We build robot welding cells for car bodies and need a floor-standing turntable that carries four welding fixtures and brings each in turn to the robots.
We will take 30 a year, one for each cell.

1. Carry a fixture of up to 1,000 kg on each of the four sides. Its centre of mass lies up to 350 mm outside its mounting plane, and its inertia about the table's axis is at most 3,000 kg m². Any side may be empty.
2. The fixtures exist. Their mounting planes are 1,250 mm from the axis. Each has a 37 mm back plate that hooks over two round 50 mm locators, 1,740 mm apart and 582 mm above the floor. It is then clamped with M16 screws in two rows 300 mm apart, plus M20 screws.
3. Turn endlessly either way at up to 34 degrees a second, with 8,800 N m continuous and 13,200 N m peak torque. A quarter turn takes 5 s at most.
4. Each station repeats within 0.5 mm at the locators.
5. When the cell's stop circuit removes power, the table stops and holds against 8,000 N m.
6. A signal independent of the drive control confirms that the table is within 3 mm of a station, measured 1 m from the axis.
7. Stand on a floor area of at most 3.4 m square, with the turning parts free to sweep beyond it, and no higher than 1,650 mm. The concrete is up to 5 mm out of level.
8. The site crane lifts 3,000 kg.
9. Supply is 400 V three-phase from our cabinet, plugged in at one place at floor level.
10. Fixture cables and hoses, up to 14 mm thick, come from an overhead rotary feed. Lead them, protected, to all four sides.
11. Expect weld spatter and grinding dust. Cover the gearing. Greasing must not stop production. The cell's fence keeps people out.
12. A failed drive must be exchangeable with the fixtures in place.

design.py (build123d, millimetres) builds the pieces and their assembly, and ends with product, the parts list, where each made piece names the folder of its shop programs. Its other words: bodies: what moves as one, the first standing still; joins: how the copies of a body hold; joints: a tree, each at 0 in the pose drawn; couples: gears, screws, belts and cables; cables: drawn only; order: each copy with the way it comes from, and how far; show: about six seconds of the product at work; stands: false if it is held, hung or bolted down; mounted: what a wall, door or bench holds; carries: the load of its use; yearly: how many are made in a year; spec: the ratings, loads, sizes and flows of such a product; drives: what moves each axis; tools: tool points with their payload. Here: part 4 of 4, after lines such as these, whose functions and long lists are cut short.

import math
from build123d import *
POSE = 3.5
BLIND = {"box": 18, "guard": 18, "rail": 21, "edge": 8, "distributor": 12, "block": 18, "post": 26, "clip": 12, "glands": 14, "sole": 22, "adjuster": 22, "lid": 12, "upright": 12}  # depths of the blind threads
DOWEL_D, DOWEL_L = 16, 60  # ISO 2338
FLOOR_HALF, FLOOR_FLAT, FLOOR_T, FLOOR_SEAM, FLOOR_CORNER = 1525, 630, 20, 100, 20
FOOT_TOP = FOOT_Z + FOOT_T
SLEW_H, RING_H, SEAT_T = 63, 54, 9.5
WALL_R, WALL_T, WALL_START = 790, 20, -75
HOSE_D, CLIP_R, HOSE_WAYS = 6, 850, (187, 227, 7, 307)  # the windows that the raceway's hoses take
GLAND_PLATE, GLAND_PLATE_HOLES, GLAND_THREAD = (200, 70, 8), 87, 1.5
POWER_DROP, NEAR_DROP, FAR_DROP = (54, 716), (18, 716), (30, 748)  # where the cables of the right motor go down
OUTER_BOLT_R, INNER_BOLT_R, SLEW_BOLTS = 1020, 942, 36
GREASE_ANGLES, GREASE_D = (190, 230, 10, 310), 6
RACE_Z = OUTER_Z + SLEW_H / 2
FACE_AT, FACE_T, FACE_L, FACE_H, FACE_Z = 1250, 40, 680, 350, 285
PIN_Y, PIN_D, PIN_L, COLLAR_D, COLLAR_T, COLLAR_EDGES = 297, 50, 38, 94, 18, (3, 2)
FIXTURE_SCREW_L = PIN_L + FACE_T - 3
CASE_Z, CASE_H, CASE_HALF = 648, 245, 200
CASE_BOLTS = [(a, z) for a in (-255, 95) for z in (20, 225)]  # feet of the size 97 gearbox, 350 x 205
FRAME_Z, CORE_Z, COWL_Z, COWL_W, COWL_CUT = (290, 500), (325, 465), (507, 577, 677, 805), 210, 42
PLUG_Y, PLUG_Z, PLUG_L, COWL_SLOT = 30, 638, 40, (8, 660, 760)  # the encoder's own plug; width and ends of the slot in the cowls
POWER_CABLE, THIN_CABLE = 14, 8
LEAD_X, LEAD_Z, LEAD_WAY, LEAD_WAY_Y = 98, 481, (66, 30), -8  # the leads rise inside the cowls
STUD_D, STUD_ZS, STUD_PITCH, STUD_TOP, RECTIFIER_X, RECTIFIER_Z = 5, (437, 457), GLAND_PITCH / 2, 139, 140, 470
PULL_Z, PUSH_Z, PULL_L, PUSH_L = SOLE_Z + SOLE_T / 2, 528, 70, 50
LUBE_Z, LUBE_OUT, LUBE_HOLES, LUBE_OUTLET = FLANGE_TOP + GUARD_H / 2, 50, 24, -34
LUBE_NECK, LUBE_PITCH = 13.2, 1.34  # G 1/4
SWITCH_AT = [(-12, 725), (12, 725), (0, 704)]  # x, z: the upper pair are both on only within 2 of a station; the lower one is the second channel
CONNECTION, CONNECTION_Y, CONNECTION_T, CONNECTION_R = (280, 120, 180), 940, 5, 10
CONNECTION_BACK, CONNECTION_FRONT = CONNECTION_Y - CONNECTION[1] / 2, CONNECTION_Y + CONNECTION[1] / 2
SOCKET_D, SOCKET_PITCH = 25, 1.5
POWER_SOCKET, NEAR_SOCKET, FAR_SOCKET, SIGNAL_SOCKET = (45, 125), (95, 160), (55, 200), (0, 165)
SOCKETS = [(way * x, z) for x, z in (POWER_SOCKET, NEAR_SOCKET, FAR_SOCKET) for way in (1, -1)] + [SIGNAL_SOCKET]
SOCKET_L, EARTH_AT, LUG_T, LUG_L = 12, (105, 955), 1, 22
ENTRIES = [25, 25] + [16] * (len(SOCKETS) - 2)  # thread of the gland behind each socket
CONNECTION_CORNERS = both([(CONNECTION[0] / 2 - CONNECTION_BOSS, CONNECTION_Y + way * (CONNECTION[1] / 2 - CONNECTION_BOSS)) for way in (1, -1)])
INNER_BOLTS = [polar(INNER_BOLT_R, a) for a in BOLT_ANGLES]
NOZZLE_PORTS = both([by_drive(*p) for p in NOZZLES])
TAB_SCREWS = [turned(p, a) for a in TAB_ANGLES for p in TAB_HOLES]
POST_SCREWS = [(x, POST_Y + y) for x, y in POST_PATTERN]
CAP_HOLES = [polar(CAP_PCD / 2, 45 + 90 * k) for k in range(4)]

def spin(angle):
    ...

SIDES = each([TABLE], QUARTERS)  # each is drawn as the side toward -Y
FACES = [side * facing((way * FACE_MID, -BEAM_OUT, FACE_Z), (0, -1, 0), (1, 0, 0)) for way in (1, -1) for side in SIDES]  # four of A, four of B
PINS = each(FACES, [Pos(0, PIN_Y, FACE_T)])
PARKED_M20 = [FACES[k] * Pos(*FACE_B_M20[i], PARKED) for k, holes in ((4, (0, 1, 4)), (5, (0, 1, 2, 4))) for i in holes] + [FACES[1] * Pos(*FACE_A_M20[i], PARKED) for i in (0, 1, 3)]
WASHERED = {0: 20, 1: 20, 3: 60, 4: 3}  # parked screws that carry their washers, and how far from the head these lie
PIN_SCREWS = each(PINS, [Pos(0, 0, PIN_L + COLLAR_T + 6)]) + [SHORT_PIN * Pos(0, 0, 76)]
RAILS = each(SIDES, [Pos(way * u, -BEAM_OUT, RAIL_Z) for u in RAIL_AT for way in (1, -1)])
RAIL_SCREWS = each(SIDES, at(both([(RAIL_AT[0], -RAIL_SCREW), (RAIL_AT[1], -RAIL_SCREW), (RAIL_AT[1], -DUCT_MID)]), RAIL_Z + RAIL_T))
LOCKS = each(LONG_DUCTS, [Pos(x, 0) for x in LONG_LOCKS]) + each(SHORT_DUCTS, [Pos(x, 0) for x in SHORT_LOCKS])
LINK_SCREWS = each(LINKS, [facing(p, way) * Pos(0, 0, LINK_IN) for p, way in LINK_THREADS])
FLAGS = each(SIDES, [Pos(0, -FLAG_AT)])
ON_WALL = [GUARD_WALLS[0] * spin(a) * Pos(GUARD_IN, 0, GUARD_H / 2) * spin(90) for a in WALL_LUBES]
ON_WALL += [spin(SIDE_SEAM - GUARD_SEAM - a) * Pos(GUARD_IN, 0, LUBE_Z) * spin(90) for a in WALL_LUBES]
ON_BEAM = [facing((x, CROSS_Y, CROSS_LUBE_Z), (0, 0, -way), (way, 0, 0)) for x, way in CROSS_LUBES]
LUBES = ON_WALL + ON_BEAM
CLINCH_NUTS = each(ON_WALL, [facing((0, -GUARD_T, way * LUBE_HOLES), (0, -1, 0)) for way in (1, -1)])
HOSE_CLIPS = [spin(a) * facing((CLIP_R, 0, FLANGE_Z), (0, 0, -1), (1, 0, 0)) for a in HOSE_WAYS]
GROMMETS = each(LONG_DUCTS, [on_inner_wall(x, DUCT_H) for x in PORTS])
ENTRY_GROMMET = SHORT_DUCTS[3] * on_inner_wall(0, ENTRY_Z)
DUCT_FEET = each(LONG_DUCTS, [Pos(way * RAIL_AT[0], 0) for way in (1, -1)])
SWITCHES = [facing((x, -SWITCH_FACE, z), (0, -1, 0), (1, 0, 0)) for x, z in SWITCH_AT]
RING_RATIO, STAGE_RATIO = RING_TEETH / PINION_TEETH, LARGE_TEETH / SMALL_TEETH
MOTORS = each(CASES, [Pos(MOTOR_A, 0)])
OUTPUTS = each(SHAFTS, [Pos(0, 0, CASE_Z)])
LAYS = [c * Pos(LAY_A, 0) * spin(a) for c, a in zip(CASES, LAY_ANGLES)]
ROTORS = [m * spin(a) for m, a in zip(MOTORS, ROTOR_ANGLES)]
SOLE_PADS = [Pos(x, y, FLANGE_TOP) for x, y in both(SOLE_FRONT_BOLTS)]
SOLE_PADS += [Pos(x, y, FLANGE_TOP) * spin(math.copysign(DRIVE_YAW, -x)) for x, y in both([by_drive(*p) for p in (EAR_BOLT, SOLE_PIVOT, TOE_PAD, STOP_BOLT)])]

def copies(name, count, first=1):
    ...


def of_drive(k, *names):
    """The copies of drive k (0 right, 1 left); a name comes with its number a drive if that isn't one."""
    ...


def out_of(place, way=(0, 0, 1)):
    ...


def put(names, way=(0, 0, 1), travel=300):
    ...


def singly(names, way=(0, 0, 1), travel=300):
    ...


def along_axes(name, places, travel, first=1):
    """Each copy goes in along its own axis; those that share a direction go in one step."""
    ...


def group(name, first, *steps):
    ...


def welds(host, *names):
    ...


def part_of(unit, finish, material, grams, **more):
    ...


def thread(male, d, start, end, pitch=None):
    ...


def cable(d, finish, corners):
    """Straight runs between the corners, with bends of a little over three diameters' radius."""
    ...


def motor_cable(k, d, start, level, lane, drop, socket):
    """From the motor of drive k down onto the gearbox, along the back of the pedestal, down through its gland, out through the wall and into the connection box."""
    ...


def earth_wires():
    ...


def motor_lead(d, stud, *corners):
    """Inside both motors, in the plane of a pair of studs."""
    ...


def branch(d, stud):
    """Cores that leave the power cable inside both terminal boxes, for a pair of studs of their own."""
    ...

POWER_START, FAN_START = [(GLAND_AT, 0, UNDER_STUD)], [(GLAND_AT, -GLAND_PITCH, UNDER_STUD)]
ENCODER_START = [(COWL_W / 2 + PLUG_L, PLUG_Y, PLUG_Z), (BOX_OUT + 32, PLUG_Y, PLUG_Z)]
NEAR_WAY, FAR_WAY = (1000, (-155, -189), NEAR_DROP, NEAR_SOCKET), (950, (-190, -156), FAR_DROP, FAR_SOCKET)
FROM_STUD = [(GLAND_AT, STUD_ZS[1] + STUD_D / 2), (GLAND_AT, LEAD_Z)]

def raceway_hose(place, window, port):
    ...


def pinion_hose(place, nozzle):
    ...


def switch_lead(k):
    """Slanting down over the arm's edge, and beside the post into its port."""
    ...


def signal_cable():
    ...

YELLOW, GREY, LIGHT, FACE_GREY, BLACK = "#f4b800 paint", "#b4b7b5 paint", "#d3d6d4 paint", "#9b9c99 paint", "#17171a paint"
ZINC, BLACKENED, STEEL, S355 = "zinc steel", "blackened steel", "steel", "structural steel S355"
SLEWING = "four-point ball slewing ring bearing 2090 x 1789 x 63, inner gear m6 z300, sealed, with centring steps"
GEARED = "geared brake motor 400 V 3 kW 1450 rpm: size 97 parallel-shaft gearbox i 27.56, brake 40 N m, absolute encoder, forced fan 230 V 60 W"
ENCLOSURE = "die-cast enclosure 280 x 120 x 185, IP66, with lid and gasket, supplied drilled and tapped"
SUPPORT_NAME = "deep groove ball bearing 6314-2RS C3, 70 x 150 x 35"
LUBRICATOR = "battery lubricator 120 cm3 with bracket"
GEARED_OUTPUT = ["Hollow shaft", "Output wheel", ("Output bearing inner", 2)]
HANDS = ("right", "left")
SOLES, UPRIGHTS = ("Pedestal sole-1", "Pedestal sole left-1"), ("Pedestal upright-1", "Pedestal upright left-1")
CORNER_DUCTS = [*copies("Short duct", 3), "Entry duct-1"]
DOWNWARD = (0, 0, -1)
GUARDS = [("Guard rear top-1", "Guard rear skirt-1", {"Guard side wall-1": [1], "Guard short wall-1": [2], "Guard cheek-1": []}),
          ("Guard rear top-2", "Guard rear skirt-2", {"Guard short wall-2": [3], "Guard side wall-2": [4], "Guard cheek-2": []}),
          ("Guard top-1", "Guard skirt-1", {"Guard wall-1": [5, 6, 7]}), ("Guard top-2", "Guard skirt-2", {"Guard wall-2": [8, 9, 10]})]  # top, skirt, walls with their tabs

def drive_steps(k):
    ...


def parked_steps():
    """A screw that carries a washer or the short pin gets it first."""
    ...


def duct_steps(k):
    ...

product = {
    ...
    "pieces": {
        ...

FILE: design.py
        "Slewing outer ring": part_of(SLEWING, STEEL, "alloy steel 42CrMo4", 156000),
        "Slewing inner ring": part_of(SLEWING, STEEL, "alloy steel 42CrMo4", 181000, threads=[thread(False, 16, (x, y, RING_H), (x, y, RING_H - 32)) for x, y in INNER_BOLTS]),
        "Slewing balls": part_of(SLEWING, "chrome", "bearing steel 100Cr6", 6300),
        "Slewing upper seal": part_of(SLEWING, "black rubber", "rubber NBR", 300), "Slewing lower seal": part_of(SLEWING, "black rubber", "rubber NBR", 300),
        "Gearbox case": part_of(GEARED, BLACK, "cast iron", 98000, threads=[thread(False, 20, (a, way * CASE_HALF, z), (a, way * (CASE_HALF - 37), z)) for a, z in CASE_BOLTS for way in (1, -1)]
                                + [thread(False, 10, (x, y, CASE_H), (x, y, CASE_H - 14)) for x, y in CAP_HOLES]),
        "Gearbox cover": part_of(GEARED, BLACK, "cast iron", 9000), "Output seal": part_of(GEARED, "black rubber", "rubber NBR", 80),
        "Hollow shaft": part_of(GEARED, STEEL, "steel C45", 6300), "Output wheel": part_of(GEARED, STEEL, "case-hardening steel 16MnCr5", 23000),
        "Layshaft": part_of(GEARED, STEEL, "case-hardening steel 16MnCr5", 2600), "Lay wheel": part_of(GEARED, STEEL, "case-hardening steel 16MnCr5", 6300),
        "Output bearing inner": part_of(GEARED, STEEL, "bearing steel 100Cr6", 850), "Output bearing outer": part_of(GEARED, STEEL, "bearing steel 100Cr6", 1750),
        "Small bearing inner": part_of(GEARED, STEEL, "bearing steel 100Cr6", 100), "Small bearing outer": part_of(GEARED, STEEL, "bearing steel 100Cr6", 250),
        "Motor flange": part_of(GEARED, BLACK, "cast iron", 9000), "Motor frame": part_of(GEARED, BLACK, "aluminium A380", 4200),
        "Stator core": part_of(GEARED, "dark grey paint", "electrical steel M400-50A", 10300), "Stator winding": part_of(GEARED, "copper", "copper", 4200),
        "Motor rotor": part_of(GEARED, STEEL, "steel C45", 10500), "Brake shield": part_of(GEARED, BLACK, "cast iron", 4300),
        "Brake disc": part_of(GEARED, "#6b5a45 plastic", "bakelite", 400), "Brake armature": part_of(GEARED, STEEL, "steel C45", 1400),
        "Brake magnet": part_of(GEARED, BLACKENED, "mild steel S235", 6000), "Brake coil": part_of(GEARED, "copper", "copper", 1200),
        "Encoder case": part_of(GEARED, "aluminium", "aluminium A380", 250), "Encoder disc": part_of(GEARED, "chrome", "stainless steel 304", 25), "Encoder board": part_of(GEARED, "#1f6b35 plastic", "FR4", 20),
        "Brake cowl": part_of(GEARED, BLACK, "steel DC01", 750), "Encoder cowl": part_of(GEARED, BLACK, "steel DC01", 1100), "Fan cowl": part_of(GEARED, BLACK, "steel DC01", 1800),
        "Forced fan": part_of(GEARED, "black plastic", "PA6", 1300), "Terminal box": part_of(GEARED, BLACK, "aluminium A380", 400), "Terminal lid": part_of(GEARED, BLACK, "aluminium A380", 250),
        "Terminal board": part_of(GEARED, "#d8d2bd plastic", "bakelite", 70), "Brake rectifier": part_of(GEARED, "#b3261e plastic", "PA6", 60),
        "Support bearing inner": part_of(SUPPORT_NAME, STEEL, "bearing steel 100Cr6", 750), "Support bearing outer": part_of(SUPPORT_NAME, STEEL, "bearing steel 100Cr6", 1800),
        "Shaft cap": part_of("hollow shaft cap for a size 97 gearbox", BLACK, "aluminium A380", 2600),
        "Pinion key": part_of("parallel key DIN 6885 A 20x12x80", STEEL, "steel C45", 143), "Gearbox key": part_of("parallel key DIN 6885 A 20x12x140", STEEL, "steel C45", 256),
        "Lubricator holder": part_of(LUBRICATOR, "black plastic", "PA6-GF30", 110, threads=[thread(False, LUBE_NECK, (-11, LUBE_OUT, 0), (-21, LUBE_OUT, 0), LUBE_PITCH)]),
        "Lubricator cartridge": part_of(LUBRICATOR, "#a8323c plastic", "copolyester", 200,
                                        threads=[thread(True, LUBE_NECK, (-11, LUBE_OUT, 0), (-20, LUBE_OUT, 0), LUBE_PITCH), thread(True, 60, (70, LUBE_OUT, 0), (82, LUBE_OUT, 0), 3)]),
        "Lubricator drive": part_of(LUBRICATOR, "#c4c2c2 plastic", "PA6-GF30", 260, threads=[thread(False, 60, (70, LUBE_OUT, 0), (82, LUBE_OUT, 0), 3)]),
        "Grease union": part_of("push-in grease union M10x1 for 6 mm hose", "brass", "brass C360", 20, threads=[thread(True, 10, (0, 0, 0), (0, 0, -9), 1)]),
        "Grease nozzle": part_of("gear grease nozzle M10x1 with swivel spout, for 6 mm hose", "brass", "brass C360", 70, threads=[thread(True, 10, (0, 0, 0), (0, 0, -10), 1)]),
        "Proximity switch": part_of("inductive proximity switch M12x1, 24 V, 4 mm", "chrome", "brass C360", 30, threads=[thread(True, 12, (0, 0, 0), (0, 0, -50), 1)]),
        "Distributor": part_of("M12 sensor distributor 24 V 4 A, four inputs", "black plastic", "PBT-GF30", 90),
        **{f"{kind} socket": part_of(f"M23 screw-in socket M25x1.5, keyed, {rating}", "chrome", "brass C360", 110, threads=[thread(True, SOCKET_D, (0, 0, 0), (0, 0, -SOCKET_L), SOCKET_PITCH)])
           for kind, rating in (("Power", "8 poles 630 V 30 A"), ("Encoder", "12 poles 50 V 7 A"), ("Fan", "3 poles 250 V 7 A"), ("Signal", "5 poles 50 V 7 A"))},
        "Connection box": part_of(ENCLOSURE, GREY, "aluminium A380", 2500, threads=[thread(False, 6, (x, y, CONNECTION[2]), (x, y, CONNECTION[2] - BLIND["box"])) for x, y in CONNECTION_CORNERS]
                                  + [thread(False, d, (x, y, z - FOOT_TOP), (x, y + CONNECTION_T, z - FOOT_TOP), GLAND_THREAD) for (x, z), entry in zip(SOCKETS, ENTRIES)
                                     for y, d in ((CONNECTION_FRONT - CONNECTION_T, SOCKET_D), (CONNECTION_BACK, entry))]),
        "Connection lid": part_of(ENCLOSURE, GREY, "aluminium A380", 440), "Connection gasket": part_of(ENCLOSURE, "black rubber", "rubber NBR", 5),
        "Duct grommet": part_of("slide-in edge grommet 50 x 24 for 1.5 sheet", "black rubber", "rubber EPDM", 4),
        "Entry grommet": part_of("snap-in edge grommet 200 x 22 for 1.5 sheet", "black rubber", "rubber EPDM", 10),
        "Socket nut": part_of("lock nut M25x1.5, DIN 46320", "chrome", "brass C360", 12, threads=[thread(False, SOCKET_D, (0, 0, 0), (0, 0, 5), SOCKET_PITCH)]),
        **{f"{kind} gland": part_of(f"cable gland M{size}x1.5 with strain relief, for {cables} mm", "chrome", "brass C360", grams, threads=[thread(True, size, (0, 0, 0), (0, 0, -GLAND_PLATE[2]), GLAND_THREAD)])
           for kind, size, cables, grams in (("Large", 25, "9 to 17", 70), ("Small", 16, "4.5 to 10", 30))},
        "Earth lug": part_of("crimp ring lug DIN 46234 8-2.5", "chrome", "copper", 2),
        "Hose clip": part_of("rubber-lined stand-off clip M6 for a 6 mm hose", ZINC, "mild steel S235", 22, threads=[thread(True, 6, (0, 0, 0), (0, 0, -9))]),
        "Rail sleeve": part_of("spacer sleeve 12 x 6.4 x 18", ZINC, "mild steel S235", 11),
        "C rail": part_of("C-profile rail 30x20x2, 170 long", ZINC, "galvanised steel DX51D", 210),
        "Lid screw": part_of("slotted lid screw M6x12, head 22", ZINC, "cold-heading steel C10C", 8, threads=[thread(True, 6, (0, 0, 0), (0, 0, -12))]),
        "Heavy washer": part_of("washer DIN 6340 M20", ZINC, "steel C45", 76), "Sole washer": part_of("washer DIN 6340 M16", ZINC, "steel C45", 48),
        "Stop washer": part_of("washer DIN 6340 M16", BLACKENED, "steel C45", 48), "Lock washer": part_of("wedge lock washer pair DIN 25201 M20", ZINC, "steel C45", 10),
        "Fixture screw": {"bought": f"ISO4762 M20x{FIXTURE_SCREW_L}", "finish": BLACKENED}, "Dowel": {"bought": f"ISO2338 {DOWEL_D}x{DOWEL_L}"},
        **{name: {"bought": size, "finish": ZINC} for name, size in {
            "Jack screw": "ISO4017 M20x80", "Jack nut": "ISO4032 M20", "Outer ring screw": "ISO4762 M16x70", "Inner ring screw": "ISO4762 M16x60", "Pin screw": "ISO4762 M20x100",
            "Small fixture screw": "ISO4762 M12x70", "Rail screw": "ISO4762 M6x16", "Duct screw": "ISO4762 M6x40", "Standoff": "STANDOFF M6x38", "Link screw": "ISO7045 M5x8",
            "Flag screw": "ISO4762 M6x16", "Flag foot screw": "ISO4762 M8x20", "Guard screw": "ISO4762 M8x20", "Sole screw": "ISO4017 M16x70",
            "Pull screw": f"ISO4017 M12x{PULL_L}", "Push screw": f"ISO4017 M12x{PUSH_L}", "Setting nut": "ISO4032 M12", "End screw": "ISO4017 M20x60", "Inspection screw": "ISO7380 M6x10",
            "Gearbox screw": "ISO4017 M20x80", "Lubricator screw": "ISO4762 M6x16", "Post screw": "ISO4762 M8x200", "Holder screw": "ISO4762 M6x50", "Hood screw": "ISO4762 M6x16",
            "Switch nut": "ISO4035 M12x1", "Distributor screw": "ISO4762 M4x25", "Connection box screw": "ISO4762 M8x20", "Clinch nut": "CLINCH M6",
            "Earth screw": "ISO4762 M8x20", "Connection lid screw": "ISO4762 M6x16", "Gland plate screw": "ISO4762 M6x16"}.items()},
        **{name: {"bought": size, "finish": BLACKENED} for name, size in {
            "Cap screw": "ISO4762 M10x30", "Adjuster screw": "ISO4762 M8x90", "Stop screw": "ISO4762 M16x110", "Fixture washer": "ISO7089 M20"}.items()},
    },
    "bodies": {
        "base": ["Base foot-1"],
        "table": ["Slewing inner ring-1", "Slewing upper seal-1", "Deck-1", "Dowel-4", "Short pin-1", "Small fixture screw-1", "Entry grommet-1", *CORNER_DUCTS] + [c for name, count in {
            "Inner ring screw": SLEW_BOLTS, "Side beam": 4, "Deck pad": 8, "Frame seat": 4, "Corner plate": 4, "Face plate A": 4, "Face plate B": 4, "Locating pin": 8, "Heavy washer": 8, "Pin screw": len(PIN_SCREWS),
            "Fixture screw": len(PARKED_M20), "Fixture washer": len(WASHERED), "C rail": len(RAILS), "Rail screw": len(RAIL_SCREWS), "Long duct": 4, "Long lid": 4, "Short lid": 4,
            "Duct screw": 8, "Duct grommet": len(GROMMETS), "Rail sleeve": 8, "Standoff": len(LOCKS), "Lid screw": len(LOCKS), "Duct link": 8, "Link screw": 16, "Flag foot": 4, "Flag post": 4, "Flag head": 4, "Flag plate": 4, "Flag screw": 8,
            "Flag foot screw": 8}.items() for c in copies(name, count)],
        **{f"pinion {hand}": of_drive(k, "Pinion", "Pinion shaft", "Pinion key", "Gearbox key", "Support bearing inner", "Shaft spacer", "End plate", "Lock washer", "End screw", *GEARED_OUTPUT) for k, hand in enumerate(HANDS)},
        **{f"layshaft {hand}": of_drive(k, "Layshaft", "Lay wheel") + copies("Small bearing inner", 2, 1 + 4 * k) for k, hand in enumerate(HANDS)},
        **{f"rotor {hand}": of_drive(k, "Motor rotor", "Brake disc", "Encoder disc") + copies("Small bearing inner", 2, 3 + 4 * k) for k, hand in enumerate(HANDS)},
    },
    # Welds are MAG: butt welds at the seams of the base wall and at the beams' mitres, fillets elsewhere; those of the retaining bars are stitched, and laid after levelling.
    # Screws are 8.8, those of the slewing ring and the drives 10.9. Those without a lock nut or lock washer get threadlocker, but for those of the lids and the parked fixture screws.
    # The end screws only hold the shafts up, and take 200 N m (55 kN). The sole screws hold by friction to over 40 kN at the pinion.
    "joins": [
        *welds("Base foot-1", *copies("Base wall", 2), *copies("Deck stand", 4), *copies("Gusset", 8), *copies("Long bar", 4), *copies("Short bar", 4)),
        *welds("Floor plate right-1", "Long bar-1", "Long bar-2", "Short bar-1"), *welds("Floor plate left-1", "Long bar-1", "Long bar-4", "Short bar-4"),
        *welds("Floor plate rear-1", *copies("Long bar", 3, 2), "Short bar-2", "Short bar-3"),
        *welds("Base wall-1", "Base wall-2", "Inner deck-1", "Base flange-1"), *welds("Base wall-2", "Inner deck-1", "Base flange-1"),
        *welds("Inner deck-1", "Cross beam-1", *copies("Inner rib", 2), *copies("Deck stand", 4)),
        *welds("Base flange-1", "Cross beam-1", *copies("Gusset", 8), *copies("Base seat", 4), *copies("Sole pad", len(SOLE_PADS))),
        *[[f"Side beam-{k + 1}", f"Side beam-{(k + 1) % 4 + 1}", "weld"] for k in range(4)],
        *welds("Deck-1", *copies("Side beam", 4), *copies("Deck pad", 8), *copies("Frame seat", 4), *copies("Corner plate", 4)),
        *[j for k in range(4) for j in welds(f"Side beam-{k + 1}", f"Face plate A-{k + 1}", f"Face plate B-{k + 1}")],
        *[j for k in range(4) for j in welds(f"Corner plate-{k + 1}", f"Face plate A-{(k + 1) % 4 + 1}", f"Face plate B-{(k + 2) % 4 + 1}")],
        *[j for top, skirt, walls in GUARDS for j in welds(top, skirt, *walls)],
        *[[f"Guard tab-{n}", wall, "weld"] for _, _, walls in GUARDS for wall, tabs in walls.items() for n in tabs],
        *[j for n, sole, upright in zip((1, 2), SOLES, UPRIGHTS) for j in welds(sole, upright, f"Pedestal web-{n}", f"Pedestal front-{n}", f"Adjuster stop-{n}")
          + welds(upright, f"Pedestal web-{n}", f"Pedestal front-{n}", f"Pedestal bridge-{n}") + welds(f"Pedestal web-{n}", f"Pedestal front-{n}")
          + welds(f"Pedestal bridge-{n}", f"Pinion guard-{n}")],
        *[j for n in range(1, 5) for j in welds(f"Flag post-{n}", f"Flag foot-{n}", f"Flag head-{n}")],
        *[[dowel, "Base flange-1", "press"] for dowel in copies("Dowel", 3)], ["Dowel-4", "Deck-1", "press"],  # m6 in H7
        *[[f"Pinion-{n}", f"Pinion shaft-{n}", "press"] for n in (1, 2)],  # shrunk on
        *[[f"Support bearing inner-{n}", f"Pinion shaft-{n}", "press"] for n in (1, 2)], ["Entry grommet-1", "Entry duct-1", "snap"],
        *[[f"Standoff-{k + 1}", f"Long duct-{k // 4 + 1}" if k < 16 else CORNER_DUCTS[(k - 16) // 2], "press"] for k in range(len(LOCKS))],  # clinched
        *[[f"Clinch nut-{k + 1}", f"Guard wall-{k // 4 + 1}", "press"] for k in range(len(CLINCH_NUTS))],  # clinched
    ],
    "joints": [
        {"name": "table", "type": "hinge", "on": "base", "moves": "table", "at": [0, 0, RACE_Z], "axis": [0, 0, 1]},
        *[{"name": f"{name} {hand}", "type": "hinge", "on": "base", "moves": f"{name} {hand}", "at": list((places[k] * Pos(0, 0, z)).position), "axis": [0, 0, 1]}
          for k, hand in enumerate(HANDS) for name, places, z in (("pinion", OUTPUTS, CASE_H / 2), ("layshaft", LAYS, CASE_H / 2), ("rotor", ROTORS, sum(CORE_Z) / 2))],
    ],
    "couples": [c for n, hand in enumerate(HANDS, 1) for c in (
        {"follows": f"pinion {hand}", "drive": "table", "ratio": RING_RATIO, "between": [f"Pinion-{n}", "Slewing inner ring-1"]},
        {"follows": f"layshaft {hand}", "drive": f"pinion {hand}", "ratio": -STAGE_RATIO, "between": [f"Layshaft-{n}", f"Output wheel-{n}"]},
        {"follows": f"rotor {hand}", "drive": f"layshaft {hand}", "ratio": -STAGE_RATIO, "between": [f"Motor rotor-{n}", f"Lay wheel-{n}"]})],
    # Both motors drive the one axis: 2 x 19.8 N m x 250.6 at an efficiency of 0.9, and 1450 rpm / 250.6.
    # As the table comes to a station, the inverters set the motors against each other with 8 N m each, and the brakes close on that preload before the torque is taken off.
    # Each train then lies on its own flanks in all three meshes, with 1800 N m at the table: there is no play, and both encoders see the table's true place.
    "drives": [{"joint": "table", "by": ["Stator core-1", "Motor rotor-1"], "rated": 8800, "peak": 13200, "speed": 34, "brake": True}],
    # A fixture hangs on both faces of its side, with its centre of mass some 350 further out; its load is given at the faces, and its tool point on face A
    "tools": [{"on": f"Face plate A-{k + 1}", "at": list((side * Pos(0, -FACE_AT, FACE_Z + PIN_Y)).position), "payload_kg": 1000} for k, side in enumerate(SIDES)],
    "carries": [{"on": [f"Face plate A-{n}", f"Face plate B-{n}"], "newtons": 10000} for n in range(1, 5)],
    # Supply, all from the cell's cabinet, through the seven keyed sockets of the closed connection box, which each cable leaves by a gland:
    #   400 V three-phase, 6.4 A (10 A peak), one inverter a motor, fused 16 A: power socket, 2.5 mm2 cores of the 14 mm cable, terminal board, winding.
    #   230 V, 0.3 A, from the brake contactor of that inverter, fused 1 A: two 1 mm2 cores of the same cable, studs of their own, rectifier, brake lead, coil.
    #   Thermistors, to the inverter's input: a screened pair of the same cable, studs of their own, winding.
    #   230 V, 0.3 A, from the fan contactor, fused 1 A: fan socket, 8 mm cable, terminal box, fan lead.
    #   24 V, 0.1 A and RS-485, from the inverter's encoder input: encoder socket, screened 8 mm cable, plug on the encoder's cowl, encoder lead.
    #   24 V, 0.5 A, from the cell's controller, fused 2 A: signal socket, 8 mm cable, distributor, one lead to each of the three switches; they confirm that the table stands at a station, and the encoders say at which.
    #   Earth: from each power socket to its motor by a core of the 14 mm cable, and to box and base by a 2.5 mm2 wire, a lug and a screw of its own, on a spot left bare of paint.
    #   The cell's stop buttons and the gates of its fence ramp both inverters down, take their torque off and drop both brake contactors; only that fence guards the frame's sweep.
    #   The lubricators run on their own cells.
    #   The fixtures get power, air and earth from the cell's overhead rotary feed, through the duct and its grommets; that feed earths the frame at the threads of a deck pad.
    "cables": [
        *[motor_cable(k, POWER_CABLE, POWER_START, 970, (-172, -172), POWER_DROP, POWER_SOCKET) for k in (0, 1)], *earth_wires(),
        motor_cable(0, THIN_CABLE, FAN_START, *NEAR_WAY), motor_cable(1, THIN_CABLE, FAN_START, *FAR_WAY),
        motor_cable(0, THIN_CABLE, ENCODER_START, *FAR_WAY), motor_cable(1, THIN_CABLE, ENCODER_START, *NEAR_WAY),
        *motor_lead(6, 0, *FROM_STUD, (75, LEAD_Z)),  # winding
        *branch(2, -1), *motor_lead(2, -1, *FROM_STUD, (73, LEAD_Z)),  # thermistors
        *branch(3, 2),  # the brake's supply
        *motor_lead(3, 2, (STUD_TOP, STUD_ZS[1]), (RECTIFIER_X + 11, STUD_ZS[1]), (RECTIFIER_X + 11, RECTIFIER_Z)),  # rectifier
        *motor_lead(5, 1, (RECTIFIER_X, LEAD_Z), (LEAD_X, LEAD_Z), (LEAD_X, 618), (60, 618), (60, 597)),  # brake
        *[cable(5, "black rubber", [(m * Pos(x, PLUG_Y, PLUG_Z)).position for x in (22, COWL_W / 2 - 2)]) for m in MOTORS],  # encoder
        *motor_lead(5, -2, *FROM_STUD, (LEAD_X, LEAD_Z), (LEAD_X, 770), (17, 770)),  # fan
        *[switch_lead(k) for k in range(len(SWITCH_AT))], signal_cable(),
        *[raceway_hose(*way) for way in zip(ON_WALL, HOSE_WAYS, GREASE_ANGLES)],
        *[pinion_hose(place, NOZZLE_PORTS[k]) for place, k in zip(ON_BEAM, (3, 2, 0, 1))],
    ],
    # The base, the frame and the pedestals are stress relieved, machined and painted once they are welded; the steps go from welding straight on to fitting
    # Each gearbox hangs on the hoist with its spigot in the bridge while the gaps at its feet are gauged and filled with shims; then its screws are tightened.
    # Each drive stands on its pads with its screws slack and swings about its dowel; the backlash is gauged from below, before the screws are tightened and the lid goes on.
    "order": [
        {"put": ["Floor plate rear-1"]}, *singly(["Floor plate right-1", "Floor plate left-1"], travel=50),
        group("base", "Base foot-1", put(copies("Deck stand", 4), travel=50), put("Inner deck-1", travel=50),
              *[put(wall, out_of(spin(WALL_START + 180 * k), (0, 1, 0)), 900) for k, wall in enumerate(copies("Base wall", 2))],
              put(copies("Inner rib", 2), travel=150), put("Cross beam-1", travel=150), put(copies("Gusset", 8), travel=400), put("Base flange-1", travel=100),
              put(copies("Base seat", 4), travel=50), put(copies("Sole pad", len(SOLE_PADS)), travel=50), put(copies("Jack nut", 8), travel=50), put(copies("Jack screw", 8), travel=100)),
        put("@base", travel=100), put(copies("Long bar", 4), travel=100), put(copies("Short bar", 4), travel=100),
        put(copies("Dowel", 3), travel=80), put(copies("Grease union", 4), DOWNWARD, 40), put(copies("Grease nozzle", 4), travel=80),
        *[{"put": [clip], "path": [[0, 0, -30], out_of(place, (500, 0, 0))]} for clip, place in zip(copies("Hose clip", 4), HOSE_CLIPS)],
        put("Gland plate-1", travel=30), put(copies("Gland plate screw", 2), travel=30), put(copies("Large gland", 2) + copies("Small gland", 4), travel=30),
        group("connection box", "Connection box-1", put([*copies("Power socket", 2), *copies("Encoder socket", 2), *copies("Fan socket", 2), "Signal socket-1"], (0, 1, 0), 40),
              put(copies("Socket nut", len(SOCKETS)), (0, -1, 0), 20), put(copies("Large gland", 2, 3) + copies("Small gland", 5, 5), (0, -1, 0), 30)),
        put("@connection box", (0, 1, 0), 500), put(copies("Connection box screw", 2), travel=200), put(copies("Earth lug", 2), travel=200), put(copies("Earth screw", 2), travel=200),
        put(["Connection lid-1", "Connection gasket-1"], travel=30), put(copies("Connection lid screw", 4), travel=30),
        put(["Slewing outer ring-1", "Slewing inner ring-1", "Slewing balls-1", "Slewing upper seal-1", "Slewing lower seal-1"], travel=100), put(copies("Outer ring screw", SLEW_BOLTS), travel=120),
        group("frame", "Side beam-1", *singly(copies("Side beam", 3, 2)), put("Deck-1", travel=50), put(copies("Deck pad", 8), travel=50), put(copies("Frame seat", 4), DOWNWARD), put(copies("Corner plate", 4), travel=50),
              *along_axes("Face plate A", FACES[:4], 60), *along_axes("Face plate B", FACES[4:], 60), put("Dowel-4", travel=120)),
        put("@frame", travel=300), put(copies("Inner ring screw", SLEW_BOLTS), travel=120),
        *[s for n, (top, skirt, walls) in enumerate(GUARDS, 1) for s in (
            group(f"guard {n}", top, *singly([skirt, *walls], DOWNWARD, 200), put([f"Guard tab-{t}" for tabs in walls.values() for t in tabs], DOWNWARD, 30),
                  *(along_axes("Clinch nut", CLINCH_NUTS[4 * n - 12:4 * n - 8], 10, 4 * n - 11) if n > 2 else [])), put(f"@guard {n}", travel=200))],
        put(copies("Guard screw", len(TAB_SCREWS)), travel=200),
        *[s for k, place in enumerate(LUBES) for s in (
            put(of_drive(k, "Lubricator holder", "Lubricator cartridge", "Lubricator drive"), out_of(place, (0, 1, 0)), 120), put(of_drive(k, ("Lubricator screw", 2)), out_of(place, (0, 1, 0)), 100))],
        *drive_steps(0), *drive_steps(1),
        group("switches", "Switch arm-1", put("Switch plinth-1", travel=30), put("Switch holder-1", travel=30), put(copies("Holder screw", 2), DOWNWARD, 60),
              put(copies("Proximity switch", len(SWITCHES)), (0, -1, 0), 80), put(copies("Switch nut", len(SWITCHES)), (0, 1, 0), 40),
              put("Switch fender-1", travel=150), put(copies("Hood screw", 2), travel=150), put("Switch hood-1", travel=150), put(copies("Hood screw", 2, 3), travel=150)),
        group("post", "Switch post-1", put("Distributor-1", (-1, 0, 0), 30), put(copies("Distributor screw", 2), (-1, 0, 0), 50)),
        put("@post", travel=200), put("@switches", travel=100), put(copies("Post screw", len(POST_SCREWS)), travel=250),
        *[s for k, flag in enumerate(FLAGS) for s in (
            group(f"flag {k + 1}", f"Flag foot-{k + 1}", put(f"Flag post-{k + 1}", travel=30), put(f"Flag head-{k + 1}", travel=30), put(f"Flag plate-{k + 1}", travel=30), put(of_drive(k, ("Flag screw", 2)), travel=30)),
            put(f"@flag {k + 1}", out_of(flag, (0, -1, 0)), 200), put(of_drive(k, ("Flag foot screw", 2)), travel=220))],
        put(copies("C rail", len(RAILS)), travel=50), put(copies("Rail screw", len(RAIL_SCREWS)), travel=60), put(copies("Rail sleeve", len(DUCT_FEET)), travel=30),
        *[s for k in range(4) for s in duct_steps(k)], put(copies("Duct link", 8), travel=60), *along_axes("Link screw", LINK_SCREWS, 20),
        put(copies("Duct grommet", len(GROMMETS)), travel=40), put("Entry grommet-1", out_of(ENTRY_GROMMET, DOWNWARD), 20),
        put(copies("Long lid", 4), travel=30), put(copies("Short lid", 4), travel=30), put(copies("Lid screw", len(LOCKS)), travel=30),
        *along_axes("Locating pin", PINS, 30), *along_axes("Heavy washer", PINS, 20), *along_axes("Pin screw", PINS, 120),
        *parked_steps(),
    ],
    # The three sections of the floor plate are anchored to the floor through their countersunk holes.
    "stands": False, "mounted": ["Floor plate right-1", "Floor plate left-1", "Floor plate rear-1"],
    "show": [{"move": {"table": -POSE - 90}, "seconds": 4.4}, {"move": {"table": -POSE - 90}, "seconds": 0.5}, {"move": {"table": -POSE - 180}, "seconds": 4.2}],
    "spec": {"grams": 6200000,
             "size": [2 * FLOOR_HALF, 2 * FLOOR_HALF, CASE_Z + COWL_Z[3]], "volts": 400, "watts": 6000, "loads": [{"joint": "table", "newton_metres": 13200}]},
}
